Hand-over note after the visit to a laboratory-equipment rental firm

The firm leases machines to fuel cell and electrolyser developers. It wants an enclosed three-axis ultrasonic spray coater: it lays catalyst ink on membranes that lie on a heated vacuum plate. Units change tenants every few months. They get moved, wiped with alcohol and run into their end stops, and the firm's own technicians repair them with hand tools.

- 100 machines a year, at a works cost under 20,000 euros.
- Travel 400 x 400 x 100 mm, repeatable to 0.05 mm. Rapid moves at 400 mm/s across the plate.
- The head carries up to 11 kg of tenants' own tooling. It must not drop when power fails.
- Membranes up to 240 mm square, held flat at up to 120 °C. The plate reaches 80 °C within 15 minutes, and no heated part exceeds 150 °C.
- Median droplet 60 µm or finer, for water and alcohol inks, at up to 5 ml/min.
- Vapour in the chamber stays below a quarter of its explosion limit. An open door, a failed exhaust or the stop button ends spraying, motion and heating, and only a deliberate reset restarts them.
- Ink residue must be easy to get rid of between tenants.
- Stands on a 1200 x 1200 mm bench with its door shut, handles and fittings included, hoses not. Height up to 1250 mm, mass up to 200 kg.
- Site connections: single-phase 230 V from a 10 A socket, 1700 W at most; dry air at 5.5 bar; a 100 mm exhaust duct; Ethernet.
- Electrical equipment to EN 60204-1.

The maker builds laboratory machines and has its own sheet-metal and machining shop. Two limits: there is no money for moulds or casting tools at this volume, and large panels don't fit the deburring drum, so every such panel costs hand or router time.

# The design

**What a hired coater has to carry**

I estimate 2 kg for the head, 3 kg for the carriage and 7 kg for the bridge. With 11 kg of tooling the vertical axis lifts 13 kg, the cross axis moves 16 kg and the long axis 23 kg. Spraying itself loads nothing. The hard cases are full-speed stops, run-ons into the end stops, and power failure with the tooling raised.

**Moving the nozzle, not the wet work**

A moving plate would simplify the gantry. But a 328 x 354 mm plate with 400 mm of travel sweeps 728 x 754 mm, shakes wet ink, and flexes a mains lead and a vacuum tube. So the plate stays still. The chain is frame, Y, bridge, X, Z, nozzle.

**A bridge pushed from one side**

A bridge held only at the left would put at least 16 x 9.81 x 0.51 = 80 N m on the Y guide with the carriage at the right. A second screw and motor at the right would cure that, but adds an axis to the cost. I drive at the left only and let a size 15 rail on the right wall carry weight. It sees about 160 N and is rated at 7.8 kN.

Two guides 600 mm apart are never parallel, so the right bracket slides 3 mm each way on two 6 mm shoulder screws. Each shoulder stands 5 mm deep in a pilot, so the pilot takes the bending and the M5 thread does not. The rail's M4 screws pass through 7 mm wall holes into a tapped bar, which lets it be levelled by 1.5 mm either way.

There is no separate bridge beam. The X module's steel channel joins a short bar at the left to the bracket at the right. The bare channel, taken over the whole 607 mm with 157 N in the middle, sags 0.08 mm. The head hangs over 0.1 m in front, so this open section also twists; how far that shifts the nozzle has to be worked out before release.

The price is yaw. Full braking at 17 m/s² with the carriage at the right, and the bridge's own centre about 0.25 m out, puts (16 x 0.51 + 7 x 0.25) x 17 = 168 N m on the Y block.

**One screw axis, used three times**

Belts are cheaper, but they need separate guides and stretch under 23 kg. I buy matched ball screw guide sets, in which a steel channel is both base and rail, and make their end pieces, saddles and covers. X and Y use the same parts, 54 mm wide; Z is 40 mm wide. Technicians then learn one mechanism.

Each 57 mm servo gives 0.4 N m, 1.0 N m at peak, straight to a 10 mm screw through a clamp coupling. With a lead of 10 mm and 90 % efficiency that is 226 N, or 565 N at peak. The rotor and screw act like another 10 kg, so Y accelerates at 226 / 33 = 6.8 m/s². A stop from 500 mm/s takes ½ x 33 x 0.5² / 565 = 7.3 mm. On X and Y the limit sensors leave at least 9.6 mm before the urethane bumpers. A run-on at 400 mm/s brings ½ x 33 x 0.4² = 2.6 J to two bumpers of 2 J each. At 500 mm/s it would be 4.1 J, so full tooling must be held to 400 mm/s; the model still allows 500. A motor that pushes on at 565 N over 4 mm adds 2.3 J, too much even at 400 mm/s. So the X and Y amplifiers must be set to trip once an axis lags, which isn't in the model yet.

With an 8.2 mm root and both ends taken as simply supported, the screw's limit, at 80 % of its whirling speed, is 9.7 x 8.2 / 508² x 10⁷ = 3080 rpm; 400 mm/s needs 2400, while 500 mm/s needs 3000 and leaves almost no margin.

Z has a lead of 5 mm and gives 452 N against 128 N of weight. That weight turns the screw with 0.1 N m, and a spring-applied 0.5 N m brake holds it when power fails.

On Z the rotor acts like another 40 kg, so a run-on at 250 mm/s would bring ½ x 53 x 0.25² = 1.7 J to bumpers that take 1 J together. So Z is held to 100 mm/s, and its amplifier needs the same trip. That leaves ½ x 53 x 0.1² = 0.27 J, and downward another 128 N x 0.004 m = 0.51 J of weight if the bumpers give half of their 8 mm: 0.8 J in all.

**Holding a 25 kHz horn without damping it**

Lang's formula, 0.34 (8πσ/ρf²)^⅓, gives 48 µm for water and 35 µm for alcohol at 25 kHz. At 60 kHz water would give 27 µm, but the transducer would shrink from 100 mm to about 42 mm, with little room for the ceramics. So I stay at 25 kHz, where the shop can turn the horns itself.

The front horn is titanium grade 2 with its own M10 x 1 stud; the stainless rear horn is the nut. A preload of 5.6 kN puts 35 MPa on the 159 mm² rings. The node lies in a thin flange, held between two O-rings squeezed from 2 to 1.6 mm. One unbroken PTFE tube carries ink from the valve to the tip, so the residue below the valve leaves with the tube.

**A plate that grows by a millimetre**

The vacuum plate is 20 mm aluminium with a 270 x 296 mm porous insert. About 7 kg must warm by 60 K: 7 x 900 x 60 / 800 W = 473 s before losses. At 150 °C the plate is 354 x 130 x 23.6 x 10⁻⁶ = 1.1 mm longer. Rigid clamps would bow it or let it wander. It lies on phenolic feet, and spring plungers press it into the front left corner with 36 N each way. The feet leave 1.6 mm for growth, and the plungers 1.2 mm of stroke.

A cut-out on the plate would sense too little, because the mat is hotter. So it sits on a tongue of the 2 mm sheet under the mat, clear of the plate.

**Vapour, interlocks and 1700 watts**

Five millilitres of isopropanol a minute make 1.6 litres of vapour. In 60 m³/h, which is 1000 l/min, that is 0.16 %, or 8 % of the explosion limit. A pressure switch, piped to the exhaust collar, proves the draught.

Vapour can gather while the exhaust is off. So a timer in the reset button's line, started by that switch, blocks the reset until the chamber's 0.75 m³ has been changed five times: 5 x 0.75 / 60 = 0.063 h, about 4 minutes. An open door can let the suction drop, and then costs the same wait.

The switch, the door and the stop button all open one safety relay. It shuts ink and air and sets the Z brake at once. After 0.1 s, when the axes have stopped, it cuts motors, generator, pump, heater and fans. Supplies, amplifiers and controller sit in a separate bay behind the right wall; the heater's control box, the pump and the fans stand in the chamber. The loads are 800 W of heat, about 440 W for the motors, 180 W for the 24 V supply and 50 W for fans and generator: under 1500 W.

**Seventeen lines to a moving bridge**

Cable chains, 24 x 40 mm inside, carry the lines, with dividers between power, signals, air and ink. A mast on the carriage holds the free loop for the Z stroke. Three spare lines are laid in for tenants' tooling.

**Sheet, block and bar at 100 a year**

With no moulds or castings, panels are laser-cut and folded, axis parts are milled from 6061, and nozzle parts are turned. Roof, bay cover and door frame stay flat, which keeps the router's deburring quick. The front wall is steel because the door's magnetic strip must hold on it; the left and rear walls are aluminium to save mass.

**Building it and opening it again**

The base is welded first; deck, ledge, Y axis and right wall follow. Each axis is built on the bench, then set on two 3 mm pins that meet a hole and a slot, so a technician can swap it without squaring it again. Head, chains, plate, gear plate and outer walls follow. The nozzle can't rise past the ink valve, so its holder comes off forwards with two screws. Once shroud and lines are off, the nozzle then lifts out after one clamp screw. Its rim rests in the collar, so a loose screw can't drop it.

**Against the hand-over note**

The model after this text doesn't yet hold a cut-out that opens lower, transport locks for X and Y, the amplifiers' trips, the 400 mm/s limit for full tooling, more room at the right bumper, or whatever the explosion-zone assessment will ask for. All must be in before its release.

Travel: met, 402 x 402 x 102 mm between sensors. Rapid speed: met at 400 mm/s; 500 mm/s with light tooling is to be tested for whirling. Repeatability: to be tested; the encoders resolve 2.5 µm, but yaw acts over half a metre. 11 kg: met for thrust and holding; the guides' moment ratings are to be confirmed, and acceleration limited if they fall short. Membranes: met for size, 270 x 296 mm; flatness to be tested. Droplets, warm-up and 120 °C: to be tested. The 150 °C limit: missed if the control fails; the cut-out opens when the sheet under the mat is at 150 °C, and the mat is then hotter still. It must open lower; a test at 800 W has to show how much lower, and whether that slows the way to 120 °C. Vapour: met by calculation at 60 m³/h, to be tested in the chamber. Interlocks and EN 60204-1: to be tested. Residue: to be tested; the ink tubes can be replaced, but the valve has to be flushed. Size: met, about 1018 x 1010 x 1084 mm. Mass: met, 165 kg estimated. Moving between tenants: open until the locks are in. Running into the end stops: open until the trips and the speed limit are in. Wiping with alcohol: to be tested on paint and panes. Power: met as a continuous load, with acceleration peaks to be measured. The site connections are all provided. Cost: not costed; prices and shop hours must be added up against the 20,000 euros; the one-sided drive, the shared axis pattern, the shop-made transducer and the lack of tooling serve it.

I accept these weak spots, except where I name a change. At the right bumper the air cap passes 5.4 mm from the fans' standoffs, and only 1.4 mm once the bumper gives 4 mm, so the standoffs must be shorter. The air tube's loop may brush the support rail there and must be tied in closer. At the rear the nozzle reaches only 4 mm past the insert. The fans, servos, pump and heater control box are ordinary units in the chamber and rely on the exhaust interlock. An explosion-zone assessment must show which units have to move out or be bought in a protected type, at extra cost. The Z sensors' threads stop 1.5 mm short of the raceways.

design.py (build123d, millimetres) builds the pieces and their assembly, and ends with product, the parts list, where each made piece names the folder of its shop programs. Its other words: bodies: what moves as one, the first standing still; joins: how the copies of a body hold; joints: a tree, each at 0 in the pose drawn; stops: copies that meet at the end of a range; loops: pins that close a linkage; couples: gears, screws, belts and cables; cables: drawn only; order: each copy with the way it comes from, and how far; show: about six seconds of the product at work; yearly: how many are made in a year; spec: the ratings, loads, sizes and flows of such a product; drives: what moves each axis; tools: tool points with their payload; tolerances: datums, sizes and fits that matter, by piece. Part 1 of 5:

FILE: design.py
"""Enclosed three-axis ultrasonic spray coater: a nozzle travels 400 x 400 x 100 over a heated vacuum plate."""
import math
from collections import defaultdict, namedtuple

from build123d import *


# ---------------------------------------------------------------- sizes
PITCH = {3: 0.5, 4: 0.7, 5: 0.8, 6: 1, 8: 1.25, 10: 1.5, 12: 1.75}  # ISO metric coarse
CLEAR = {3: 3.4, 4: 4.5, 5: 5.5, 6: 6.6}
COUNTERBORE = {3: 6, 4: 8, 5: 9.5}
CLINCH = {3: (4.2, 6.3, 1.5), 4: (5.4, 7.9, 2), 6: (8.7, 11, 4)}  # self-clinching nuts: hole, body, height
DOWEL_D, DOWEL_L, DOWEL_HOLE = 3, 8, 4.5
DOWEL_SLOT_W, DOWEL_SLOT_L, LEDGE_SLOT_L = DOWEL_D + 0.02, 4, 5  # the second pin of a pair floats 0.5 each way, 1 on the ledge
LEAD_IN = 0.5

# Cabinet
CAB_LEFT, CAB_RIGHT, CAB_HALF, CAB_TOP = -568, 428, 448, 1078  # inside the skins
DECK, DECK_T, SKIN_T, THIN_T, LIP = 100, 4, 2, 1.5, 30
WALL_X, WALL_T, WALL_LIP = 292, 3, 36
TUBE, TUBE_WALL = 40, 4  # base frame
TUBE_Z = DECK - DECK_T - TUBE / 2
SKIRT_Z = TUBE_Z - TUBE / 2
CAB_MID, CAB_W = (CAB_LEFT + CAB_RIGHT) / 2, CAB_RIGHT - CAB_LEFT
CROSS_X = (CAB_LEFT + TUBE / 2, -263, 253, CAB_RIGHT - TUBE / 2)
DECK_SCREW_Y = (-340, 340)
PAD, PAD_T, FOOT_IN, FOOT_H = 90, 12, 60, 28  # foot pads
SKIRT_SCREW_X = (CAB_MID - 380, CAB_MID, CAB_MID + 380)
SIDE_SCREW_Y = (-300, 0, 300)
SEAM_Z = (200, 460, 740, 1000)
LEFT_SEAM_X, WALL_SEAM_X, END_SEAM_Y = CAB_LEFT + 15, WALL_X + 24, CAB_HALF - 15
ROOF_SCREW_X = (-400, -125, 150, 380)
BLANK_SCREW_AT = (-321, -62)
DECK_EARTH, WALL_EARTH = (375, 300), (395, 240)
DOOR_GAP = ((-500, 270), (145, 1025))
DOOR_LAP, DOOR_BORDER, DOOR_T, DOOR_PLAY = 15, 50, 4, 1.5  # the exhaust draws its air through the play
SIDE_WINDOW, ROOF_WINDOW = ((-380, 350), (170, 1000)), ((-490, 240), (-370, 370))
PANE_T, PANE_LAP, WINDOW_R = 4, 15, 20
HINGE_RISE, HINGE_Z, HINGE_PITCH, HINGE_REACH, DOOR_SWING = 11, (290, 880), 30, {-1: 36, 1: 91}, 268.1  # hinges, catch, handle and door switch
HINGE_X, HINGE_Y = CAB_LEFT - SKIN_T - HINGE_RISE, -CAB_HALF - SKIN_T - HINGE_RISE
CATCH_W, CATCH_L = 12, 400
HANDLE_X, HANDLE_Z, HANDLE_PITCH = 258, 560, 120
LATCH_Z, LATCH_PITCH, LATCH_X, KEEPER_X = 685, 44, 342, 262
STOP_AT, RESET_AT, GAUGE_AT, REGULATOR_AT = (375, 900), (375, 820), (375, 640), (375, 560)
PLUGS, PLUG_HOLE = ((234, 619), (234, 567), (112, 619)), 44
EXHAUST_AT, EXHAUST_D = (-18, 252), 100
NIPPLE_Z, NIPPLE_L = 16, 12  # the exhaust's pressure tapping
GAS_PORT_AT, WALL_SCREWS = (-20, 565), ((-99, 470), (-99, 190))
LOOM_PORTS, PORT_D = ((-410, 619), (-465, 619), (395, 619), (395, 565)), 40
INLET_AT, AIR_INLET_AT, SUCTION_AT, NETWORK_AT = (395, 160), (395, 400), (395, 450), (395, 720)
DUCT_X, DUCT_Z, DUCT_DEPTH, DUCT_LIP = (-500, 422), (525, 665), 64, 20
DUCT_SCREWS = [(x, z) for x in (-490, -310, 385) for z in (DUCT_Z[0] - 11, DUCT_Z[1] + 11) if (x, z) != (-310, DUCT_Z[0] - 11)]

# Control bay
GEAR_X, GEAR_T, GEAR_FRONT, GEAR_TOP, GEAR_SEAM = 335, 3, -330, 900, 20
GEAR_FOOT_Y, GEAR_REAR_Z = (-310, -15, 380), (300, 800)
Case = namedtuple("Case", "y z w h d")
AMPLIFIERS = [Case(y, 800, 75, 130, 40) for y in (60, 170, 280)]
CASES = {"Motion controller": Case(-140, 800, 180, 130, 36), "Ultrasonic generator": Case(-140, 470, 200, 110, 60), "Valve block": Case(200, 450, 70, 60, 44),
         "Circuit breaker": Case(320, 260, 36, 80, 64), "Contactor": Case(230, 260, 45, 76, 64), "Safety relay": Case(140, 260, 24, 96, 64),
         "Earth bar": Case(390, 260, 24, 60, 30), "Shunt regulator": Case(60, 430, 60, 90, 36), "Exhaust switch": Case(300, 450, 60, 60, 40),
         "Motor breaker": Case(80, 260, 36, 80, 64), "Purge timer": Case(180, 260, 24, 80, 64)}
SUPPLY_48, SUPPLY_24 = Case(-150, 318, 290, 140, 41), Case(-170, 180, 159, 97, 30)
BOARD, BOARD_HOLES, BOARD_RISE = Case(-140, 620, 130, 80, 1.6), (60, 35), 10
SOCKET_ROW, SOCKET_PITCH, SUPPLY_SOCKET, SAFETY_SOCKET, CONTROLLER_SOCKET = 32, 15, (-56, 18), (-48, 32), (54, 9)
OUTPUT_SOCKETS, SENSOR_SOCKETS = [((k - 2) * SOCKET_PITCH, SOCKET_ROW) for k in range(5)], [((k - 3) * SOCKET_PITCH - 5, -SOCKET_ROW) for k in range(7)]
EAR, EARTH_STUD = 6, (340, 145)

# Ledge and upright
LEDGE_X, LEDGE_W, LEDGE_H, LEDGE_WALL, LEDGE_TOP, LEDGE_Y = -332, 80, 40, 4, 303, (-300, 425)
LEDGE_PLATE_T, SHOE_L, SHOE_RIM, SHOE_BOLT, WEB_T = 10, 63, 7, (23, 42), 8
LEG_H = LEDGE_TOP - DECK - LEDGE_PLATE_T
SEAT_W, SEAT_SPAN = 50, (-54, 510)
UPRIGHT_Y, UPRIGHT_OFF = 406, 40
UPRIGHT_Z, UPRIGHT_LEFT, UPRIGHT_SHOULDER, UPRIGHT_FOLD, UPRIGHT_FACET, FACET_ANGLE = (356, 598), -536, 577, (-316, -376), (46, 14), 45
LOOM_TIE_AT, LOOM_TIE_OFF, LOOM_TIE_WAY, LOOM_TIE_HOLE = (-404, 497), 19, (0.1, 0, -1), 6.5
UPRIGHT_SCREWS = ((-371, 477), (-371, 375), (-520, 550), (-520, 375))

# Ball screw modules. x runs along the screw from the channel's motor end, z rises from its underside.
Module = namedtuple("Module", "w length rail_h inner floor axis block_top saddle_top roof wing_top block_l saddle_l wing_x m row seats pegs end_screw pin lead cover_x cover_y sensor_x bumper")
WIDE = Module(w=54, length=500, rail_h=26, inner=35, floor=7, axis=20, block_top=28, saddle_top=35, roof=41, wing_top=45, block_l=60, saddle_l=50, wing_x=17, m=4, row=10,
              seats=(25, 115, 205, 295, 385, 475), pegs=(10, 150, 490), end_screw=(21, 6.5), pin=(22, 15), lead=10, cover_x=-10.5, cover_y=14, sensor_x=(25, 477), bumper=12)
SLIM = Module(w=40, length=176, rail_h=16, inner=26, floor=6, axis=16, block_top=24, saddle_top=30, roof=36, wing_top=46, block_l=46, saddle_l=40, wing_x=12, m=3, row=8.5,
              seats=(15, 40, 65, 90, 115, 140), pegs=(10, 76), end_screw=(15.5, 4.5), pin=(16.5, 12), lead=5, cover_x=-55.5, cover_y=12, sensor_x=(18, 160), bumper=6)
HOUSING_L, BEARING_WALL, MOTOR_WALL, WINDOW_W, WINDOW_RIM, END_T = 56, 13, 5, 23, 9, 12
BEARING_D, BEARING_W, JOURNAL, SHOULDER_D = 15, 5, 6, 12.5
TAIL_IN, TAIL_FLOAT, NIP = 1, 1.1, 0.4  # the thrust pair stands proud by the nip, 0.11 at the least, so that the retainer always clamps it
SCREW_D, DRIVE_END, COLLAR_D, COLLAR_L = 10, 5, 8.6, 4
RETAINER, RETAINER_T, RETAINER_SCREW, BUMPER_AT, BUMPER_L = (25.5, 19.5), 2, (9, 5), (9.5, -6.5), 8
COVER_T, COVER_SKIRT, WING_W, WING_GAP = 1, 5, 10, 1
BLOCK_PLAY, SADDLE_LIP, SADDLE_FIT = 0.6, 1.5, 0.04  # the saddle straddles the block's ground sides
SIDE_SCREWS = ((-12, 15), (-12, 27))
NEMA, NEMA_HOLE, NEMA_PILOT, MOTOR_SHAFT = 57, 23.57, 38.1, 6.35  # NEMA 23 face
MOTOR_PLATE_T, SPIGOT_D, SPIGOT_L, PLATE_HOLE = 10, 22, 2, (15, 4)
MOTOR_D, MOTOR_BARREL, MOTOR_L, ENCODER_L, BRAKE_L, PLUG_L = 55, (20, 75), 90, 18, 25, 12
ENCODER_SET_Z, BRAKE_SET_Z = 5.5, 10
SENSOR_L, SENSOR_W, SENSOR_H, SENSOR_GAP, SENSOR_HOLE = 22, 10, 14, 1.5, 6
SENSOR_FOOT, SENSOR_THREAD = 7, 4  # the threads stop short of the channel's raceways

Y_AXIS_X, Y_START, BRIDGE_Y = -321, -112, 47
X_START, HEAD_X = -252, 3
SADDLE_OFF = 13  # the X saddle lies right of the Z screw, so that the nozzle stops short of the fans with the bumper squeezed
Z_START, SLIDE_Z = 501, 377
Y_BASE = LEDGE_TOP + LEDGE_PLATE_T
BAR_Z, BAR_T = Y_BASE + WIDE.wing_top, 16
X_BASE = BAR_Z + BAR_T
CARRIAGE_Z = X_BASE + WIDE.wing_top

# Bridge; x from the Y screw
BAR_X, BAR_STEP, BAR_THIN = (-51, 229), 18, 6
BAR_HOLES = [56 + 19 * k for k in range(6)]
LOOM_X, LOOM_T, LOOM_SCREW, LOOM_PLATE_T, LOOM_PLATE_SCREW = (-142, -39), 8, (-45, 8), 5, 15
GLAND_AT, GLAND_D, GLAND_L, LOOM_D, LOOP_D = (-20, 86), 32, 108, 26, 16
RAIL_Y, RAIL_Z, RAIL_W, RAIL_H, RAIL_BLOCK_H, RAIL_BLOCK_HOLE = (-138, 392), 346, 15, 12.5, 24, 13  # size 15 low profile rail
RAIL_HOLES = [RAIL_Y[0] + 20 + 60 * k for k in range(9)]
RAIL_BAR, RAIL_WALL_HOLE = (20, 6), 7  # the rail is set level with the Y channel within 1.5 each way
BLOCK_PLATE_T, BLOCK_PLATE_H, BLOCK_PLATE_SINK, LUG_PIN, LUG_T = 15, 44, 4.5, (21, -11), 19
FLOAT, PIN_D, BUSH_D, BUSH_L = 3, 6, 8, 10  # the bridge's right end slides this far each way on two pins
PIN_PILOT = 5  # each pin's shoulder stands this deep in the block plate, bedded in retaining compound and drawn up to 1.5 N m
BLOCK_PLATE_X = WALL_X - RAIL_BLOCK_H - BLOCK_PLATE_T
BRACKET_X, LUG_Z = BLOCK_PLATE_X - FLOAT, RAIL_Z + LUG_PIN[1] - X_BASE
BRACKET_OUTLINE = ((0, 0), (-161, 0), (-161, -6), (-128, -6, 10), (-83, -18, 6.5), (-83, -28), (-71, -28), (-66, -25.5, 6.5), (-LUG_T, -30, 6.5), (-LUG_T, -46), (0, -46))
TRAY_SCREWS, TRAY_SCREW_Z = (-250, -120, 180, 220), 366

# Cable chains
LINK, LINK_H, LINK_W, LINK_WALL, LINK_BAR, LINK_TURN, LINK_SCREW = 44, 30, 50, 5, 20, 45, 6
DIVIDERS, DIVIDER_T, RELIEF_L, RELIEF_PIP = (-10, 1.5, 15), 1.5, 12, 5
# Each line's diameter and place in the chain; the compartments are for power, signals, air and ink
LANES = {"X motor": (7, -15.3, -7.8), "Z motor": (7, -15.3, 0), "laser": (7, -15.3, 7.8),
         "X encoder": (5, -6, -8.5), "Z encoder": (5, -6, -2.5), "Z sensors": (4, -6, 3.5), "X sensors": (3, -1.3, -6), "brake": (3, -1.3, 0), "coax": (3, -3, 9),
         "air": (6, 6, -8), "gauge": (6, 6, -0.5), "pilot 0": (4, 5.5, 7), "pilot 1": (4, 11, 7), "spare 0": (3, 12, -9), "spare 1": (3, 12, -4), "spare 2": (3, 12, 1),
         "ink": (3.2, 17.8, 0)}
CHAIN_RISE = LINK * (1 + 2 * math.sin(math.radians(LINK_TURN)))
X_CHAIN_AT, X_CHAIN_RUNS = (HEAD_X - 6 * LINK, 113, 396), (9, 4)
Y_CHAIN_AT, Y_CHAIN_RUNS = (-436, 96, BAR_Z - LOOM_T - LINK_H / 2 - CHAIN_RISE), (3, 5)
Y_CHAIN_END = Y_CHAIN_AT[1] + (Y_CHAIN_RUNS[0] - Y_CHAIN_RUNS[1] + 0.5) * LINK
X_TRAY, Y_TRAY, TRAY_RIM, TRAY_LIP = (-270, 235), (75, 374), 2, 22
Y_TRAY_SCREWS = (100, 230, 360)
LABEL_L, LOOM_LABEL_L, MARKER_L = 22, 34, 9

# Carriage; x from the Z screw, y and z from the middle of the X saddle's top
Z_BRACKET_X, Z_BRACKET_Y, Z_BRACKET_T, Z_BRACKET_H, MAST_SEAT_H = (-34, 25), (-50, 38), 10, 78, 69
ARM_X, ARM_T, ARM_SCREWS = (-36, 6), 4, (-29, -12)
MAST_T, MAST_X, MAST_SCREWS, HOME_Z, HOME_L = 8, -28, (20, 56), 76, 45
MAST_OUTLINE = ((-21, 10, 2), (-21, 135, 2), (-30, 135, 2), (-30, 149, 2), (-66, 149, 2), (-66, 127, 2), (-37, 127, 3), (-37, 10, 2))
MAST_TIES, MAST_TIE_HOLE, MAST_TIE_DROP = ((-58, 138), (-42, 138)), 5.5, 20
Z_BACK = BRIDGE_Y + Z_BRACKET_Y[0]

# Head; x from the Z screw, z from the middle of the Z saddle
SLIDE_W, SLIDE_T, SLIDE_SPAN = 96, 6, (-126, 90)
TOOL_W, TOOL_T, TOOL_SPAN = 85, 8, (-123, 95)
TOOL_SCREWS = [(s * x, z) for s in (-1, 1) for x, z in ((22, 84), (22, 66), (33, -86))]
TOOL_HOLES = {5: [(s * 36, z) for s in (-1, 1) for z in (56, 27)] + [(-5, 38)],
              4: [(s * 22, z) for s in (-1, 1) for z in (56, 46.5, 37, 27.5)] + [(8, 49), (-37, 84), (37, 84)],
              3: [(-10, 48), (-10, 30), (-36, 10), (36, 10)]}
SHELF_T, SHELF_SIDE, SHELF_DEPTH, SHELF_NOSE, SHELF_SCREW = 5, 23, 45, 17, 30
COAX_AT, AIR_AT, POST_AT, SHELF_PASS, SHELF_PASS_D = (-13, -33), (1, -24), (15, -31), (29, -18), 12
VALVE_X, VALVE_H, VALVE_T, VALVE_Z, VALVE_OUT, VALVE_REACH = (-33, 37), 46, 6, -3, 21, 38
VALVE_SCREWS, VALVE_HUB, VALVE_HEAD_SCREW, VALVE_RING_T = ((8, 17), (8, -17)), 12, 10, 2
ACTUATOR_X, ACTUATOR_SCREWS, ACTUATOR_PORTS, ELBOW_ANGLE = -22, ((-6, -14), (6, 14)), ((-5, 11), (-3, -2)), 40
CROSSBAR_L, CROSSBAR_T, CROSSBAR_H, CROSSBAR_Z, CROSSBAR_SCREW, HOLDER_SCREW = 80, 12, 14, -60, 29, 17
HOLDER_W, HOLDER_T, HOLDER_CORNER, NOZZLE_OUT, LASER_OUT = 52, 16, 11, 39, 9
SLIT, SLIT_ANGLE, CLAMP_R, CLAMP_SEAT, CLAMP_MOUTH, CLAMP_THREAD = 1, 45, 25, 5.5, 16, 12  # the collar's clamp
TOOL_FACE = Z_BACK - SLIM.wing_top - SLIDE_T - TOOL_T
TIP_Z = 190
LASER_STUD, LASER_LEAD_Z = 12, -92

# Nozzle; z from the atomising face. The transducer is half a wave long at 25 kHz, with its one node at z 62.5, in the flange.
# The rings lie next to the node and hold 13 % of the strain energy
TIP_D, TIP_L, STEM_D, STEM_TOP, HORN_D, HORN_CONE = 7.5, 14, 10, 44, 18, 4
FLANGE_D, FLANGE_Z, O_RING_GAP = 26, (61, 64), 1.6
TIP_BORE, TIP_BORE_L, STUD_BORE, TUBE_D, TUBE_BORE = 3.5, 41, 5, 3.2, 2
PIEZO_T, FOIL_T, PIEZO_BORE, TAB_R = 5, 0.5, 11, 10.8
STACK_TOP = FLANGE_Z[1] + 2 * (PIEZO_T + FOIL_T)
STUD_D, STUD_PITCH, STUD_CLEAR, STUD_GRIP, REAR_TOP = 10, 1, 10.5, 12, 100  # 11 N m gives 5.6 kN: 35 MPa on the rings, 124 MPa in the stud
FLATS, FRONT_FLAT_TOP, REAR_FLAT_L = 16, FLANGE_Z[0] - 0.5, 8
CAN_D, CAN_Z, NOSE_D, NOSE_TOP, CAN_PILOT, CAN_STEP, CAN_THREAD, CAN_BORE = 36, (57, 117), 30, 72, 26.4, 76, 30, 31.5
CAN_FLOOR, CAN_MOUTH = FLANGE_Z[0] - O_RING_GAP, (19.5, 16.6, 6)
SLEEVE_Z, SLEEVE_THREAD_L, SLEEVE_BORE, SLEEVE_SLOT = (FLANGE_Z[1] + O_RING_GAP, 90), 10, 22.5, (3, 2)
CAP_D, CAP_Z, CAP_GROOVE, CAP_SCREW_Z, CAP_SCREW_ANGLES, CAP_SOCKET = 40, (108, 120), (29.8, 3), 112, (90, 210, 330), (11.5, 30)
UNION_L, LINER_Z, SOCKET_STUD, TAB_ANGLES = 41, (0.5, 163), 12, (195, 225)
SHROUD_D, SHROUD_Z, SHROUD_SPIGOT, PLENUM_D, AIR_PORT_Z, SHROUD_SCREW_Z, SHROUD_SCREW_ANGLE = 42, (52, 61, 103.5), 38, 33, 67, 90, 165
DIFFUSER_D, DIFFUSER_T, DIFFUSER_BORE, DIFFUSER_HOLES = 35, 3, 19, (12.5, 12, 2.5)
AIR_CAP_D, AIR_CAP_Z, AIR_CAP_NOSE, ORIFICE, AIR_CONE, AIR_CAP_SCREW_Z, AIR_CAP_SCREW_ANGLE = 44, (38, 44), 16, 12, (28, 42), 56.5, -135
AIR_CAP_FLOOR = SHROUD_Z[0] - 0.3  # clear of the shroud's end, so that the cap seats on its rim alone
SLIP, DIFFUSER_TIGHT, AIR_PORT_ANGLE = 0.06, 0.1, -35

# Base plate and heated plate
BASE, BASE_T, BASE_ROW, BASE_ROW_PITCH, BASE_ROW_D, BASE_GRID = 444, 10, 210, 30, 9, 52
BASE_SCREWS = [(x, y) for x in (-160, 130) for y in (-208, 208)]
NESTS_AT, HOT_W, HOT_L, HOT_T, HOT_STEP, HOT_RIM, HOT_R = (26, 39), 328, 354, 20, 5, 9, 4
NEST, NEST_H, NEST_LIP, NEST_RIM, NEST_R = 36, 18, 8, 10, 3.5
NEST_AT = (HOT_W / 2 + NEST_RIM - NEST / 2, HOT_L / 2 + NEST_RIM - NEST / 2)
GROWTH = 1.6  # the plate lies against the front and left lips, and grows toward the others
HOT_AT, NEST_INNER = (NESTS_AT[0] - GROWTH / 2, NESTS_AT[1] - GROWTH / 2), NEST / 2 - NEST_RIM + GROWTH / 2
PLUNGER_D, PLUNGER_L, PLUNGER_BALL, PLUNGER_ROW, PLUNGER_LIP = 8, 16, 4.5, (0.5, 11.5), 13
PLUNGER_TRAVEL = 1.2  # the stroke that is left for the plate's growth
HOT_Z = DECK + BASE_T + NEST_H
INSERT, INSERT_R, INSERT_SINK, GASKET_T, FILM_T = (270, 296), 10, 3, 3, 0.5
GROOVE_W, GROOVE_DEPTH, GROOVE_PITCH, GROOVE_REACH, DUCT_HIGH = 6, 3, 45, 120, 7.5
HEATER, HEATER_T, HEATER_PLATE_T = (264, 290), 1.5, 2
HEATER_SCREWS = [(x, y) for x in (-110, 0, 110) for y in (-112, 22, 112)]
PROBE_X, CUTOUT_AT, CUTOUT_TONGUE, HOT_EARTH = -100, (-145, -88), 16, (-148, -102)
TERMINAL_X, TERMINAL_Y, TERMINAL_H, TERMINAL_ROOM = (-163, -126), (-149, -69), 16, ((-157, -129), (-140, -78), 13.5)
TERMINAL_SCREWS, TERMINAL_SINK, TERMINAL_GLAND = ((-146, -144.5), (-146, -73.5)), 3.2, (-131, -8)
WORK_AT, MEMBRANE, SQUARE, SQUARE_PITCH, STRIP = (-11, -32), 214, 41, 86, (152, 13, 1.5)
FILM, DISH_AT = ((-155, -168, 2), (158, -168, 2), (158, 178, 2), (-190, 178, 2), (-190, -115, 2), (-155, -115, 2)), (-146, 134)

# Heater control box; from the middle of its front's lower edge
BOX_AT, BOX_TURN, BOX_W, BOX_L, BOX_H, BOX_FOOT = (-311, -54), 4, 120, 235, 79, 4
BOX_SCREW_Y, BOX_SCREW_Z, BOX_LIP, BOX_LIP_Y = (40, 195), 12, 20, (26, 209)
DISPLAY_AT, DISPLAY_CUT = (-29, 42), 45.3  # 1/16 DIN cut-out
RELAY_AT, RELAY_HOLE = (28, 130), 23.8
BOX_PORTS, PROBE_PLUG_AT, BOX_EARTH, FUSE_AT = ((-35, 21), (0, 21), (38, 21)), (22, 67), (-18, 58), (44, 46)

# Fans
FAN, FAN_T, FAN_HOLE, FAN_Y, FAN_Z, FAN_OFF, FAN_STUD_L, GUARD_WIRE = 120, 25, 52.5, (-58.5, 83.5), 164.5, 16, 55, 1.6
COUPLER_AT, EJECTOR_AT, EJECTOR_HOLE, PUMP_AT = (182, 429), (-356, 270), 36, (-480, -300)

# Panel units: temperature controller
THERMOSTAT_W = 48  # width of the front
THERMOSTAT_H = 48  # height of the front
THERMOSTAT_FRONT = 11  # how far the front stands over the panel
THERMOSTAT_BODY_W = 44.4  # width of the body
THERMOSTAT_BODY_H = 44.4  # height of the body
THERMOSTAT_DEPTH = 84  # body behind the panel's front, without the terminals
THERMOSTAT_PANEL = 2  # panel that it is drawn in; the clamp slides to fit
THERMOSTAT_TALL = 11  # height of the upper digits
THERMOSTAT_ROWS = 6  # screw terminals in a column, of two
THERMOSTAT_PITCH = 6.2  # terminal to terminal
MAINS_W = 50  # overall width
MAINS_H = 51.5  # overall height
MAINS_CORE = 31  # width of the flange without its screw lugs
MAINS_T = 3  # flange thickness
MAINS_CUT_W = 27.5  # cut-out width
MAINS_CUT_H = 47.5  # cut-out height
MAINS_CUT_R = 2  # largest corner radius of the cut-out
MAINS_SCREWS = [-20, 20]  # screws from the middle, along x; none if it snaps in
MAINS_SCREW = 3.4  # screw hole, countersunk for M3
MAINS_CLIPS = []  # sides with a snap, -1 and 1; none if it is screwed
MAINS_PANEL = 5  # panel thickness (snap-in: exact, screwed: the most)
MAINS_INLET_Y = -13.5  # middle of the inlet from the middle of the cut-out
MAINS_FUSE_Y = [0.3]  # middle of the fuse drawer; none without a fuse
MAINS_SWITCH_Y = 14  # middle of the switch
MAINS_TILT = 9  # the rocker's tilt to either side
MAINS_BEHIND = 24  # depth of the body behind the panel's outside
MAINS_TAB = 4.8  # tab width, 0.8 thick
MAINS_TAB_L = 8  # tab length
STOP_BUTTON_D = 22  # threaded body in the hole
STOP_BUTTON_COLLAR = 29.5  # collar diameter
STOP_BUTTON_COLLAR_H = 11  # collar height
STOP_BUTTON_HEAD = 40  # mushroom head diameter
STOP_BUTTON_HEAD_H = 19  # head height
STOP_BUTTON_RISE = 39  # head's top above the panel, without a key
STOP_BUTTON_TRAVEL = 5  # travel to the latch
STOP_BUTTON_KEY_D = 0  # lock barrel in the head, 0 for twist release
STOP_BUTTON_PANEL = 2  # panel thickness that it is drawn for
STOP_BUTTON_MAX_PANEL = 5  # thickest panel
STOP_BUTTON_NUT = 29  # fixing ring diameter
STOP_BUTTON_NUT_H = 6  # fixing ring height
STOP_BUTTON_DEEP = 47  # depth behind the panel's front, without solder tabs
STOP_BUTTON_BLOCK_W = 10  # width of one contact block
STOP_BUTTON_BLOCK_L = 38  # length of the contact blocks
STOP_BUTTON_BLOCKS = 2  # contact blocks side by side
STOP_BUTTON_SCREW = 5.5  # head of a terminal screw, turned from behind (0: solder tabs)
STOP_BUTTON_TERM_W = 0  # solder tab's width (0: screw terminals)
STOP_BUTTON_TERM_T = 0  # solder tab's thickness
STOP_BUTTON_TERM_L = 0  # solder tab's length

# ---------------------------------------------------------------- features
X, Y, Z, O = Vector(1, 0, 0), Vector(0, 1, 0), Vector(0, 0, 1), (0, 0, 0)
CUT = Mode.SUBTRACT
STANDING = (Align.CENTER, Align.CENTER, Align.MIN)


def at(point, z=Z, x=None):
    return Location(Plane(origin=point, z_dir=z, x_dir=x))


def about(size, middle=0):
    return middle - size / 2, middle + size / 2


def grown(span, by):
    return span[0] - by, span[1] + by


def corners(a, b):
    return [(-a, -b), (a, -b), (a, b), (-a, b)]


def oblong(us, vs, r=0):
    return [(us[0], vs[0], r), (us[1], vs[0], r), (us[1], vs[1], r), (us[0], vs[1], r)]


def polar(r, degrees):
    return r * math.cos(math.radians(degrees)), r * math.sin(math.radians(degrees))


def outline(plane, points):
    """A sketch through (u, v) or (u, v, corner radius)."""
    with BuildSketch(plane) as sketch:
        with BuildLine():
            Polyline(*[p[:2] for p in points], close=True)
        make_face()
        for p in points:
            if len(p) > 2 and p[2]:
                fillet(sketch.vertices().sort_by_distance((p[0], p[1], 0))[0], p[2])
    return sketch.sketch


def prism(axis, points, span, mode=Mode.ADD):
    """An outline in (y, z), (x, z) or (x, y), extruded over a span of X, Y or Z."""
    plane, way = {"X": (Plane.YZ.offset(span[0]), X), "Y": (Plane.XZ.offset(-span[0]), Y), "Z": (Plane.XY.offset(span[0]), Z)}[axis]
    extrude(outline(plane, points), amount=span[1] - span[0], dir=way, mode=mode)


def fold_section(path, t):
    """The section of a sheet that lies left of the path, bent at an inside radius of one thickness."""
    points = [Vector(*p) for p in path]
    ways = [(b - a).normalized() for a, b in zip(points, points[1:])]
    near, far = [], []
    for p, a, b in zip(points, ways[:1] + ways, ways + ways[-1:]):
        q, turn = p + Z.cross(a + b) * (t / (1 + a.dot(b))), a.cross(b).Z
        radii = (0, 0) if abs(turn) < 1e-6 else (2 * t, t) if turn > 0 else (t, 2 * t)
        near.append((p.X, p.Y, radii[0]))
        far.append((q.X, q.Y, radii[1]))
    return near + far[::-1]


def folded(axis, path, t, span):
    prism(axis, fold_section(path, t), span)


def block(xs, ys, zs, mode=Mode.ADD):
    with Locations((min(xs), min(ys), min(zs))):
        Box(*(abs(s[1] - s[0]) for s in (xs, ys, zs)), align=Align.MIN, mode=mode)


def rod(d, points, way, length, mode=Mode.ADD):
    with Locations(*[at(p, way) for p in points]):
        Cylinder(d / 2, length, align=STANDING, mode=mode)


def hexagon(flats, span):
    prism("Z", [polar(flats / math.sqrt(3), 30 + 60 * k) for k in range(6)], span)


def turned(profile, mode=Mode.ADD):
    """A profile of (diameter, z), revolved about Z."""
    revolve(outline(Plane.XZ, [(p[0] / 2, *p[1:]) for p in profile]), Axis.Z, mode=mode)


def drill(d, points, way, depth):
    rod(d, points, way, depth, CUT)


def sink(d, points, way):
    with Locations(*[at(p, way) for p in points]):
        Cone(d / 2, 1, d / 2 - 1, align=STANDING, mode=CUT)


def tap(m, points, way, depth):
    """A blind thread, its tapping hole three pitches deeper."""
    drill(m, points, way, depth)
    drill(m - PITCH[m], points, way, depth + 3 * PITCH[m])


def dowel_holes(points, way):
    """Reamed part way, so that the pin is shut in."""
    drill(DOWEL_D, points, way, DOWEL_HOLE)
    drill(DOWEL_D - 0.2, points, way, DOWEL_HOLE + 1.5)


def hole_and_slot(points, way, length=DOWEL_SLOT_L):
    """For two pins that are tight in the mating piece: the hole locates, and the slot, which points at it, only keeps the piece from turning."""
    hole, slot = map(Vector, points)
    dowel_holes([hole], way)
    with BuildSketch(Plane(slot, x_dir=slot - hole, z_dir=way)) as sketch:
        SlotOverall(length, DOWEL_SLOT_W)
    extrude(sketch.sketch, amount=DOWEL_HOLE, dir=way, mode=CUT)


def counterbore(m, points, way, depth, head):
    drill(CLEAR[m], points, way, depth)
    drill(COUNTERBORE[m], points, way, head)


def countersink(m, points, way, depth):
    drill(CLEAR[m], points, way, depth)
    sink(2.24 * m, points, way)  # ISO 10642


def seat(d, point, way, depth):
    drill(d, [point], way, depth)
    with Locations(at(point, way)):
        Cone(d / 2 + LEAD_IN, d / 2, LEAD_IN, align=STANDING, mode=CUT)


def on_x(x, points):
    return [(x, *p) for p in points]


def on_y(y, points):
    return [(p[0], y, p[1]) for p in points]


def on_z(z, points):
    return [(*p, z) for p in points]


def round_(middle, points):
    return [(middle[0] + p[0], middle[1] + p[1]) for p in points]


def pair(p):
    return [(-p[0], p[1]), p]


# ---------------------------------------------------------------- hole patterns that two pieces share
def seat_holes(s, which):
    return [(x, y) for x in which for y in (-s.row, s.row)]


def wing_y(s):
    return s.w / 2 + WING_GAP + WING_W / 2


def wing_holes(s):
    return corners(s.wing_x, wing_y(s))


def block_holes(s):
    return corners(s.wing_x - 2, s.row)


def cover_holes(s, x):
    return [(x, -s.cover_y), (x, s.cover_y)]


def peg_holes(which):
    return [(x, 0) for x in which]


def retainer_holes(s):
    return round_((0, s.axis), pair(RETAINER_SCREW))


def bumper_holes(s):
    return round_((0, s.axis), pair(BUMPER_AT))


def sensor_places(s):
    return [(x, s.block_top - SADDLE_LIP - SENSOR_GAP - SENSOR_H + 3) for x in s.sensor_x]


def sensor_holes(s):
    return [p for place in sensor_places(s) for p in round_(place, pair((SENSOR_HOLE, 0)))]


def ears(c):
    return [(c.y, c.z - c.h / 2 - EAR), (c.y, c.z + c.h / 2 + EAR)]


X_PEGS, Y_PEGS, Z_SEATS = WIDE.pegs[:2], WIDE.pegs[::2], SLIM.seats[:3]
FAN_HOLES = corners(FAN_HOLE, FAN_HOLE)
FAN_STUDS = [p for y in FAN_Y for p in round_((y, FAN_Z), FAN_HOLES)]
LEG_Y = (LEDGE_Y[0] + LEDGE_H / 2, LEDGE_Y[1] - LEDGE_H / 2)
SHOE_BOLTS = [p for y in LEG_Y for p in round_((LEDGE_X, y), pair((SHOE_BOLT[0], -SHOE_BOLT[1])))]
DECK_SCREWS = [(x, y) for x in CROSS_X for y in DECK_SCREW_Y]
WALL_FOOT_SCREWS = [(WALL_SEAM_X, y) for y in SIDE_SCREW_Y]
GEAR_FOOT_SCREWS = [(GEAR_X + GEAR_SEAM, y) for y in GEAR_FOOT_Y]
GEAR_REAR_SCREWS = [(GEAR_X + GEAR_SEAM, z) for z in GEAR_REAR_Z]
END_SCREWS = [(x, TUBE_Z) for x in SKIRT_SCREW_X] + [(x, z) for x in (LEFT_SEAM_X, WALL_SEAM_X) for z in SEAM_Z]
SIDE_SCREWS_LOW = [(y, TUBE_Z) for y in SIDE_SCREW_Y]
BAY_SCREWS = SIDE_SCREWS_LOW + [p for z in SEAM_Z for p in pair((END_SEAM_Y, z))]
ROOF_SCREWS = [(x, y) for x in (LEFT_SEAM_X, WALL_SEAM_X) for y in SIDE_SCREW_Y] + [(x, y) for x in ROOF_SCREW_X for y in (-END_SEAM_Y, END_SEAM_Y)]
HINGE_SCREWS = {side: [(pin + HINGE_REACH[side], z) for middle in HINGE_Z for z in about(HINGE_PITCH, middle)] for side, pin in ((-1, HINGE_Y), (1, HINGE_X))}
HANDLE_SCREWS = [(HANDLE_X, z) for z in about(HANDLE_PITCH, HANDLE_Z)]
LATCH_SCREWS, KEEPER_SCREWS = ([(x, z) for z in about(LATCH_PITCH, LATCH_Z)] for x in (LATCH_X, KEEPER_X))
DOOR_WINDOW = [grown(span, DOOR_LAP - DOOR_BORDER) for span in DOOR_GAP]
NEST_SCREWS = round_(NESTS_AT, corners(*NEST_AT))
BRAKE_HOLES, ENCODER_HOLES = [polar(20, a) for a in (90, 210, 330)], pair((16, 0))
MOTOR_SOCKET, ENCODER_SOCKET = {side: at((29, 13 * side, -45), Y * side, Z) for side in (-1, 1)}, at((0, 25, 8.5), Y, X)
RELAY_SCREWS = round_(RELAY_AT, [(0, -RELAY_HOLE), (0, RELAY_HOLE)])
EJECTOR_SCREWS = round_(EJECTOR_AT, [(0, -EJECTOR_HOLE), (0, EJECTOR_HOLE)])
BAY_UNITS = [*(("Servo amplifier", c) for c in AMPLIFIERS), *CASES.items(), ("Motor supply", SUPPLY_48), ("Control supply", SUPPLY_24)]
X_TRAY_MID, Y_TRAY_MID = X_CHAIN_AT[1] - BRIDGE_Y - WIDE.w / 2, Y_CHAIN_AT[0] - LEDGE_X + LEDGE_W / 2


# ---------------------------------------------------------------- clinch nuts: thread, places on the sheet, side on which they stand
def side_wall_nuts(seam, t):
    return [(4, [(seam, side * (CAB_HALF - t), z) for z in SEAM_Z], Y * -side) for side in (-1, 1)] + [(4, [(seam, y, CAB_TOP - t) for y in SIDE_SCREW_Y], -Z)]


def end_wall_nuts(inward):
    y = inward * (CAB_HALF - END_SEAM_Y)
    return [(4, [(x, y, CAB_TOP - SKIN_T) for x in ROOF_SCREW_X], -Z), (4, [(CAB_RIGHT - SKIN_T, y, z) for z in SEAM_Z], -X)]


NUTS = {
    "Deck": [(6, on_z(0, SHOE_BOLTS), -Z)],
    "Right wall": [*side_wall_nuts(WALL_SEAM_X - WALL_X, WALL_T), (4, on_x(WALL_T, FAN_STUDS), X)],
    "Left wall": [*side_wall_nuts(LEFT_SEAM_X - CAB_LEFT + SKIN_T, SKIN_T), (4, on_x(SKIN_T, HINGE_SCREWS[-1]), X)],
    "Rear wall": [*end_wall_nuts(-1), (4, on_y(0, DUCT_SCREWS), -Y), (4, on_y(SKIN_T, [WALL_EARTH]), Y), (3, on_y(0, round_(INLET_AT, [(x, 0) for x in MAINS_SCREWS])), -Y)],
    "Front wall": [*end_wall_nuts(1), (4, on_y(0, LATCH_SCREWS), Y)],
    "Door frame": [(4, on_y(0, HINGE_SCREWS[1] + KEEPER_SCREWS), Y)],
    "Heater plate": [(4, on_z(HEATER_PLATE_T, [CUTOUT_AT]), Z)],
    "Gear plate": [(4, [(GEAR_SEAM, CAB_HALF - GEAR_T, z) for z in GEAR_REAR_Z], -Y), (4, on_x(0, [p for _, c in BAY_UNITS for p in ears(c)]), -X)],
    "X chain tray": [(4, [(X_CHAIN_AT[0] + LINK / 2, y, -SKIN_T) for y in about(2 * LINK_SCREW, X_TRAY_MID)], -Z)],
    "Y chain tray": [(4, [(x, Y_CHAIN_AT[1] + LINK / 2, -SKIN_T) for x in about(2 * LINK_SCREW, Y_TRAY_MID)], -Z)],
    "Box chassis": [*((3, [(side * (BOX_W / 2 - SKIN_T), y, BOX_SCREW_Z) for y in BOX_SCREW_Y], X * -side) for side in (-1, 1)), (4, on_z(0, RELAY_SCREWS), -Z), (4, on_y(BOX_L, [BOX_EARTH]), Y)],
}


def nut_holes(piece, t):
    for m, points, side in NUTS[piece]:
        drill(CLINCH[m][0], points, -side, t)


# ---------------------------------------------------------------- cabinet
# The cut edges of the outer panels and the door are broken 0.3 on both faces before coating; the foot pads are tumbled.
def box_tube(axis, w, h, wall, span):
    prism(axis, oblong(about(w), about(h), wall + 1), span)
    prism(axis, oblong(about(w - 2 * wall), about(h - 2 * wall), 1), span, CUT)


def make_base_tube():
    with BuildPart() as tube:
        box_tube("X", TUBE, TUBE, TUBE_WALL, about(CAB_W))
        drill(4, [(x - CAB_MID, -TUBE / 2, 0) for x in SKIRT_SCREW_X], Y, TUBE_WALL)
    return tube.part


def make_cross_tube():
    with BuildPart() as tube:
        box_tube("Y", TUBE, TUBE, TUBE_WALL, about(2 * (CAB_HALF - TUBE)))
        drill(4, [(0, y, TUBE / 2) for y in DECK_SCREW_Y], -Z, TUBE_WALL)
        drill(4, [(-TUBE / 2, y, 0) for y in SIDE_SCREW_Y], X, TUBE_WALL)
    return tube.part


def make_foot_pad():
    with BuildPart() as pad:
        prism("Z", oblong((8 - FOOT_IN, PAD - FOOT_IN), (8 - FOOT_IN, PAD - FOOT_IN), 6), (0, PAD_T))
        drill(12, [O], Z, PAD_T)
    return pad.part


def make_deck():
    with BuildPart() as deck:
        block((CAB_LEFT, CAB_RIGHT), (-CAB_HALF, CAB_HALF), (0, DECK_T))
        drill(CLEAR[4], on_z(0, DECK_SCREWS), Z, DECK_T)
        nut_holes("Deck", DECK_T)
        drill(5, [(*BLANK_SCREW_AT, 0)], Z, DECK_T)
        drill(4, on_z(0, [*BASE_SCREWS, *WALL_FOOT_SCREWS, *GEAR_FOOT_SCREWS, *EJECTOR_SCREWS, DECK_EARTH]), Z, DECK_T)
    return deck.part


def make_right_wall():
    t, lip, bend = WALL_T, WALL_LIP, 2 * WALL_T
    ys, zs = (bend - CAB_HALF, CAB_HALF - bend), (DECK + bend, CAB_TOP - bend)
    with BuildPart() as wall:
        folded("Y", [(lip, CAB_TOP), (0, CAB_TOP), (0, DECK), (lip, DECK)], t, ys)
        folded("Z", [(lip, CAB_HALF), (0, CAB_HALF), (0, -CAB_HALF), (lip, -CAB_HALF)], t, grown(zs, -t))
        nut_holes("Right wall", t)
        drill(RAIL_WALL_HOLE, [(0, y, RAIL_Z) for y in RAIL_HOLES], X, t)
        drill(CLEAR[4], [(x - WALL_X, y, DECK) for x, y in WALL_FOOT_SCREWS], Z, t)
    return wall.part


def make_rail_bar():
    with BuildPart() as bar:
        block(RAIL_Y, about(RAIL_BAR[0]), about(RAIL_BAR[1]))
        drill(4, [(x, 0, RAIL_BAR[1] / 2) for x in RAIL_HOLES], -Z, RAIL_BAR[1])
    return bar.part


def make_left_wall():
    t, bend = SKIN_T, 2 * SKIN_T
    with BuildPart() as wall:
        folded("Y", [(LIP, CAB_TOP), (0, CAB_TOP), (0, SKIRT_Z)], t, (bend - CAB_HALF, CAB_HALF - bend))
        folded("Z", [(LIP, CAB_HALF), (0, CAB_HALF), (0, -CAB_HALF), (LIP, -CAB_HALF)], t, (DECK + t, CAB_TOP - bend - t))
        prism("X", oblong(*SIDE_WINDOW, WINDOW_R), (0, t), CUT)
        nut_holes("Left wall", t)
        drill(CLEAR[4], on_x(0, SIDE_SCREWS_LOW), X, t)
    return wall.part


def end_wall(inward):
    """What front and rear wall share; y = 0 is the inner face, and the flanges turn inward."""
    t, out = SKIN_T, -inward * SKIN_T
    top, right, tip = CAB_TOP - 2 * t, CAB_RIGHT - 2 * t, out + inward * LIP
    block((CAB_LEFT - t, right), (0, out), (SKIRT_Z, top))
    for span in ((CAB_LEFT + LIP, WALL_X - t), (WALL_X + WALL_LIP + t, right - t)):
        folded("X", [(tip, CAB_TOP), (out, CAB_TOP), (out, top - t)][::inward], t, span)
    folded("Z", [(right - t, out), (CAB_RIGHT, out), (CAB_RIGHT, tip)][::inward], t, (DECK + t, top - t))
    drill(CLEAR[4], on_y(out, END_SCREWS), Y * inward, t)


def make_rear_wall():
    with BuildPart() as wall:
        end_wall(-1)
        nut_holes("Rear wall", SKIN_T)
        for d, points in ((PLUG_HOLE, PLUGS), (PORT_D, LOOM_PORTS), (EXHAUST_D, [EXHAUST_AT]), (12.5, [GAS_PORT_AT, AIR_INLET_AT, SUCTION_AT, NETWORK_AT]), (CLEAR[5], WALL_SCREWS),
                          (CLEAR[4], [*round_(EXHAUST_AT, FAN_HOLES), *UPRIGHT_SCREWS, *GEAR_REAR_SCREWS])):
            drill(d, on_y(0, points), Y, SKIN_T)
        prism("Y", oblong(about(MAINS_CUT_W, INLET_AT[0]), about(MAINS_CUT_H, INLET_AT[1]), 1), (0, SKIN_T), CUT)  # IEC C14 inlet
    return wall.part


def make_front_wall():
    with BuildPart() as wall:
        end_wall(1)
        nut_holes("Front wall", SKIN_T)
        prism("Y", oblong(*DOOR_GAP, WINDOW_R), (-SKIN_T, 0), CUT)
        for d, points in ((22.3, [STOP_AT, RESET_AT, REGULATOR_AT]), (12.5, [GAUGE_AT, (LATCH_X, LATCH_Z)])):
            drill(d, on_y(0, points), -Y, SKIN_T)
    return wall.part


def make_roof():
    with BuildPart() as roof:
        prism("Z", oblong((CAB_LEFT - SKIN_T, CAB_RIGHT + THIN_T), grown((-CAB_HALF, CAB_HALF), SKIN_T), 4), (0, THIN_T))
        prism("Z", oblong(*ROOF_WINDOW, WINDOW_R), (0, THIN_T), CUT)
        drill(CLEAR[4], on_z(0, ROOF_SCREWS), Z, THIN_T)
    return roof.part


def make_bay_cover():
    with BuildPart() as cover:
        prism("X", oblong(grown((-CAB_HALF, CAB_HALF), -SKIN_T), (SKIRT_Z, CAB_TOP - 1), 3), (0, THIN_T))
        drill(CLEAR[4], on_x(0, BAY_SCREWS), X, THIN_T)
        with BuildSketch(Plane.YZ):
            with Locations((0, SEAM_Z[0]), (0, SEAM_Z[-1])):
                with GridLocations(20, 0, 16, 1):
                    SlotOverall(60, 5, rotation=90)
        extrude(amount=THIN_T, mode=CUT)
    return cover.part


def make_rear_duct():
    (low, high), t = DUCT_Z, THIN_T
    with BuildPart() as duct:
        folded("X", [(t, low - DUCT_LIP), (t, low), (DUCT_DEPTH, low), (DUCT_DEPTH, high), (t, high), (t, high + DUCT_LIP)], t, DUCT_X)
        drill(CLEAR[4], on_y(0, DUCT_SCREWS), Y, t)
    return duct.part

def make_gear_plate():
    t = GEAR_T
    with BuildPart() as plate:
        folded("Y", [(0, GEAR_TOP), (0, DECK), (LIP, DECK)], t, (GEAR_FRONT, CAB_HALF - 2 * t))
        folded("Z", [(LIP, CAB_HALF), (0, CAB_HALF), (0, 0)], t, (DECK + 3 * t, GEAR_TOP))
        drill(CLEAR[4], [(GEAR_SEAM, y, DECK) for y in GEAR_FOOT_Y], Z, t)
        nut_holes("Gear plate", t)
        drill(CLEAR[4], on_x(0, [EARTH_STUD]), X, t)
        drill(CLEAR[3], on_x(0, round_(BOARD, corners(*BOARD_HOLES))), X, t)
    return plate.part


def make_io_board():
    with BuildPart() as board:
        block(about(BOARD.w), about(BOARD.h), (0, BOARD.d))
        drill(3.2, on_z(0, corners(*BOARD_HOLES)), Z, BOARD.d)
    return board.part


def make_door_frame():
    with BuildPart() as door:
        prism("Y", oblong(*(grown(span, DOOR_LAP) for span in DOOR_GAP), WINDOW_R), (-DOOR_T, 0))
        prism("Y", oblong(*DOOR_WINDOW, WINDOW_R), (-DOOR_T, 0), CUT)
        nut_holes("Door frame", DOOR_T)
        drill(CLEAR[5], on_y(0, HANDLE_SCREWS), -Y, DOOR_T)
    return door.part


def pane(window):
    with BuildPart() as glazing:
        with BuildSketch():
            RectangleRounded(*(span[1] - span[0] + 2 * PANE_LAP for span in window), WINDOW_R)
        extrude(amount=PANE_T)
    return glazing.part


def make_door_pane():
    return pane(DOOR_WINDOW)


def make_side_pane():
    return pane(SIDE_WINDOW)


def make_roof_pane():
    return pane(ROOF_WINDOW)


# ---------------------------------------------------------------- ledge and upright
def make_ledge_beam():
    front, rear = LEDGE_Y
    with BuildPart() as beam:
        box_tube("Y", LEDGE_W, LEDGE_H, LEDGE_WALL, LEDGE_Y)
        prism("X", [(front, LEDGE_H / 2), (front + LEDGE_H, -LEDGE_H / 2), (rear - LEDGE_H, -LEDGE_H / 2), (rear, LEDGE_H / 2)], about(LEDGE_W), Mode.INTERSECT)
        drill(4, [(-LEDGE_W / 2, y, 0) for y in Y_TRAY_SCREWS], X, LEDGE_WALL)
    return beam.part


def make_ledge_leg():
    with BuildPart() as leg:
        box_tube("Z", LEDGE_W, LEDGE_H, LEDGE_WALL, (0, LEG_H))
        prism("X", [(-LEDGE_H / 2, LEG_H), (-LEDGE_H / 2, LEG_H - LEDGE_H), (LEDGE_H / 2, LEG_H)], about(LEDGE_W), CUT)
    return leg.part


def make_ledge_shoe():
    with BuildPart() as shoe:
        prism("Z", oblong(about(LEDGE_W + 2 * SHOE_RIM), (-LEDGE_H / 2 - SHOE_L, LEDGE_H / 2 + SHOE_RIM), 5), (0, LEDGE_PLATE_T))
        drill(CLEAR[6], on_z(0, pair((SHOE_BOLT[0], -SHOE_BOLT[1]))), Z, LEDGE_PLATE_T)
    return shoe.part


def make_ledge_web():
    with BuildPart() as web:
        block((0, WEB_T), (SHOE_RIM - SHOE_L, 0), (0, LEG_H - LEDGE_H))
    return web.part


def make_ledge_seat():
    with BuildPart() as plate:
        block(SEAT_SPAN, about(SEAT_W), (-LEDGE_PLATE_T, 0))
        drill(WIDE.m, on_z(0, seat_holes(WIDE, WIDE.seats)), -Z, LEDGE_PLATE_T)
        hole_and_slot(on_z(0, peg_holes(Y_PEGS)), -Z, LEDGE_SLOT_L)
    return plate.part


def make_cable_upright():
    (low, high), t = UPRIGHT_Z, SKIN_T
    foot, apex = Vector(UPRIGHT_FOLD[0], 0, low), Vector(UPRIGHT_FOLD[1], 0, high)
    along = (apex - foot).normalized()
    fold = Plane(foot, x_dir=Y.cross(along), z_dir=along)
    facet = Plane(foot + fold.x_dir * 2, x_dir=fold.x_dir * polar(1, FACET_ANGLE)[0] + Y * polar(1, FACET_ANGLE)[1], z_dir=along)
    length = (apex - foot).length
    with BuildPart() as upright:
        extrude(outline(fold, fold_section([(0, 0), (2, 0), *round_((2, 0), [polar(UPRIGHT_FACET[0], FACET_ANGLE)])], t)), amount=length, dir=along)
        taper = outline(Plane(facet.origin, x_dir=facet.x_dir, z_dir=-facet.y_dir), [(UPRIGHT_FACET[0], 0), (UPRIGHT_FACET[0], length), (UPRIGHT_FACET[1], length)])
        extrude(taper, amount=2 * t, both=True, mode=CUT)
        prism("Y", [(foot.X, low), (apex.X, high), (apex.X - 90, high - 4), (UPRIGHT_LEFT, UPRIGHT_SHOULDER, 5), (UPRIGHT_LEFT, low, 5)], (0, t))
        drill(CLEAR[4], on_y(0, UPRIGHT_SCREWS), Y, t)
        drill(LOOM_TIE_HOLE, on_y(0, [LOOM_TIE_AT]), Y, t)
    return upright.part


# ---------------------------------------------------------------- ball screw modules
def cover_rebates(s, xs):
    for side in (-1, 1):
        block(xs, (side * (s.w / 2 - 2 * COVER_T - 0.3), side * s.w / 2), (s.roof - COVER_SKIRT - 0.5, s.roof + COVER_T), CUT)


def housing(s):
    top, rear = s.roof + COVER_T, -HOUSING_L
    window = (rear + MOTOR_WALL, -BEARING_WALL)
    with BuildPart() as body:
        block((rear, 0), about(s.w), (0, top))
        block((s.cover_x - 0.5, 0), about(s.w), (s.roof, top), CUT)
        cover_rebates(s, (rear, 0))
        prism("Z", oblong(window, about(WINDOW_W), 5.5), (s.axis - WINDOW_W / 2 - 1, top), CUT)  # round corners
        if s.w - 2 * WINDOW_RIM > WINDOW_W:
            prism("Z", oblong(window, about(s.w - 2 * WINDOW_RIM), 5.5), (top - WINDOW_RIM, top), CUT)
            tap(3, on_y(-s.w / 2, SIDE_SCREWS), Y, 7)
        drill(SHOULDER_D, [(0, 0, s.axis)], -X, BEARING_WALL + 1)
        seat(BEARING_D, (0, 0, s.axis), -X, 2 * BEARING_W - NIP)
        seat(SPIGOT_D, (rear, 0, s.axis), X, MOTOR_WALL + 6)
        tap(3, on_x(0, retainer_holes(s) + bumper_holes(s)), -X, 7)
        tap(3, on_x(rear, round_((0, s.axis), corners(*PLATE_HOLE))), X, 7)
        tap(3, on_z(s.roof, cover_holes(s, -END_T / 2)), -Z, 6)
        counterbore(s.m, on_x(rear, pair(s.end_screw)), X, HOUSING_L, HOUSING_L - END_T)
        hole_and_slot(on_x(0, pair(s.pin)), -X)
    return body.part


def end_block(s):
    with BuildPart() as body:
        block((0, END_T), about(s.w), (0, s.roof))
        cover_rebates(s, (0, END_T))
        drill(SHOULDER_D, [(0, 0, s.axis)], X, 2 * BEARING_W)
        seat(BEARING_D, (0, 0, s.axis), X, TAIL_IN + BEARING_W + TAIL_FLOAT)
        tap(3, on_x(0, bumper_holes(s)), X, 7)
        tap(3, on_z(s.roof, cover_holes(s, END_T / 2)), -Z, 6)
        counterbore(s.m, on_x(END_T, pair(s.end_screw)), -X, END_T, s.m + 0.5)
        hole_and_slot(on_x(0, pair(s.pin)), X)
    return body.part


def saddle(s):
    with BuildPart() as body:
        block(about(s.saddle_l), about(2 * wing_y(s) + WING_W), (s.block_top - SADDLE_LIP, s.wing_top))
        block(about(s.saddle_l), about(s.inner - BLOCK_PLAY + SADDLE_FIT), (0, s.block_top), CUT)
        block(about(s.saddle_l), about(2 * wing_y(s) - WING_W), (s.saddle_top, s.wing_top), CUT)
        counterbore(s.m, on_z(s.saddle_top, block_holes(s)), -Z, s.saddle_top - s.block_top, s.m + 0.2)
        tap(5, on_z(s.wing_top, wing_holes(s)), -Z, 12)
        dowel_holes([(0, side * wing_y(s), s.wing_top) for side in (-1, 1)], -Z)
    return body.part


def module_cover(s):
    half = s.w / 2
    with BuildPart() as cover:
        folded("X", [(half, -COVER_SKIRT), (half, COVER_T), (-half, COVER_T), (-half, -COVER_SKIRT)], COVER_T, (s.cover_x, s.length + END_T))
        drill(CLEAR[3], on_z(0, cover_holes(s, -END_T / 2) + cover_holes(s, s.length + END_T / 2)), Z, COVER_T)
    return cover.part


def make_bearing_housing():
    return housing(WIDE)


def make_z_bearing_housing():
    return housing(SLIM)


def make_end_block():
    return end_block(WIDE)


def make_z_end_block():
    return end_block(SLIM)


def make_saddle():
    return saddle(WIDE)


def make_z_saddle():
    return saddle(SLIM)


def make_module_cover():
    return module_cover(WIDE)


def make_z_module_cover():
    return module_cover(SLIM)


def make_motor_plate():
    spigot = SPIGOT_D - SLIP
    with BuildPart() as plate:
        prism("Z", oblong(about(NEMA), about(NEMA), 2), (0, MOTOR_PLATE_T))
        rod(spigot, [(0, 0, MOTOR_PLATE_T)], Z, SPIGOT_L)
        seat(NEMA_PILOT, O, Z, 2)
        drill(14, [O], Z, MOTOR_PLATE_T + SPIGOT_L)
        drill(4, on_z(0, corners(NEMA_HOLE, NEMA_HOLE)), Z, MOTOR_PLATE_T)
        counterbore(3, on_z(0, corners(*PLATE_HOLE)), Z, MOTOR_PLATE_T, 5.5)
    return plate.part


def make_bearing_retainer():
    with BuildPart() as plate:
        prism("X", oblong(about(RETAINER[0]), about(RETAINER[1]), 2), (0, RETAINER_T))
        drill(SHOULDER_D, [O], X, RETAINER_T)
        drill(CLEAR[3], on_x(0, pair(RETAINER_SCREW) + pair(BUMPER_AT)), X, RETAINER_T)
    return plate.part


def ring(inner, outer, length):
    with BuildPart() as body:
        turned([(inner, 0), (outer, 0), (outer, length), (inner, length)])
    return body.part


def make_bearing_collar():
    return ring(JOURNAL + 0.1, COLLAR_D, COLLAR_L)


# ---------------------------------------------------------------- bridge and carriage
def make_bridge_bar():
    half, wing = WIDE.w / 2, wing_y(WIDE)
    with BuildPart() as bar:
        block(BAR_X, about(WIDE.w), (0, BAR_T))
        block((BAR_X[0], BAR_STEP), about(WIDE.w), (BAR_THIN, BAR_T), CUT)
        for x, top in ((-wing, BAR_THIN), (wing, BAR_T)):
            countersink(5, [(x, y, top) for y in (-WIDE.wing_x, WIDE.wing_x)], -Z, top)
        hole_and_slot(on_z(0, pair((wing, 0))), Z)
        countersink(4, [(LOOM_SCREW[0], y, BAR_THIN) for y in (-LOOM_SCREW[1], LOOM_SCREW[1])], -Z, BAR_THIN)
        tap(4, on_z(BAR_T, round_((X_START - Y_AXIS_X, 0), seat_holes(WIDE, WIDE.seats[:2]))), -Z, 9)
        hole_and_slot(on_z(BAR_T, round_((X_START - Y_AXIS_X, 0), peg_holes(X_PEGS))), -Z)
        tap(5, [(x, -half, 7) for x in BAR_HOLES], Y, 8)
        tap(4, [(x - Y_AXIS_X, half, TRAY_SCREW_Z - BAR_Z) for x in TRAY_SCREWS[:2]], -Y, 8)
    return bar.part


def make_bridge_bracket():
    thin, thick = (on_z(0, round_((X_START - BRACKET_X, 0), seat_holes(WIDE, [x]))) for x in WIDE.seats[-2:])
    with BuildPart() as bracket:
        prism("Y", BRACKET_OUTLINE, about(WIDE.w))
        drill(4, thin, -Z, 12)
        tap(4, thick, -Z, 9)
        drill(BUSH_D, on_x(0, pair((LUG_PIN[0], LUG_Z))), -X, LUG_T)
        tap(4, [(x - BRACKET_X, WIDE.w / 2, TRAY_SCREW_Z - X_BASE) for x in TRAY_SCREWS[2:]], -Y, 8)
    return bracket.part


def make_block_plate():
    with BuildPart() as plate:
        prism("X", oblong(about(WIDE.w), about(BLOCK_PLATE_H), 1), (0, BLOCK_PLATE_T))
        counterbore(4, on_x(0, corners(RAIL_BLOCK_HOLE, RAIL_BLOCK_HOLE)), X, BLOCK_PLATE_T, BLOCK_PLATE_SINK)
        drill(5, on_x(0, pair(LUG_PIN)), X, BLOCK_PLATE_T)
        drill(PIN_D, on_x(0, pair(LUG_PIN)), X, PIN_PILOT)  # ISO 7379 shoulder
    return plate.part
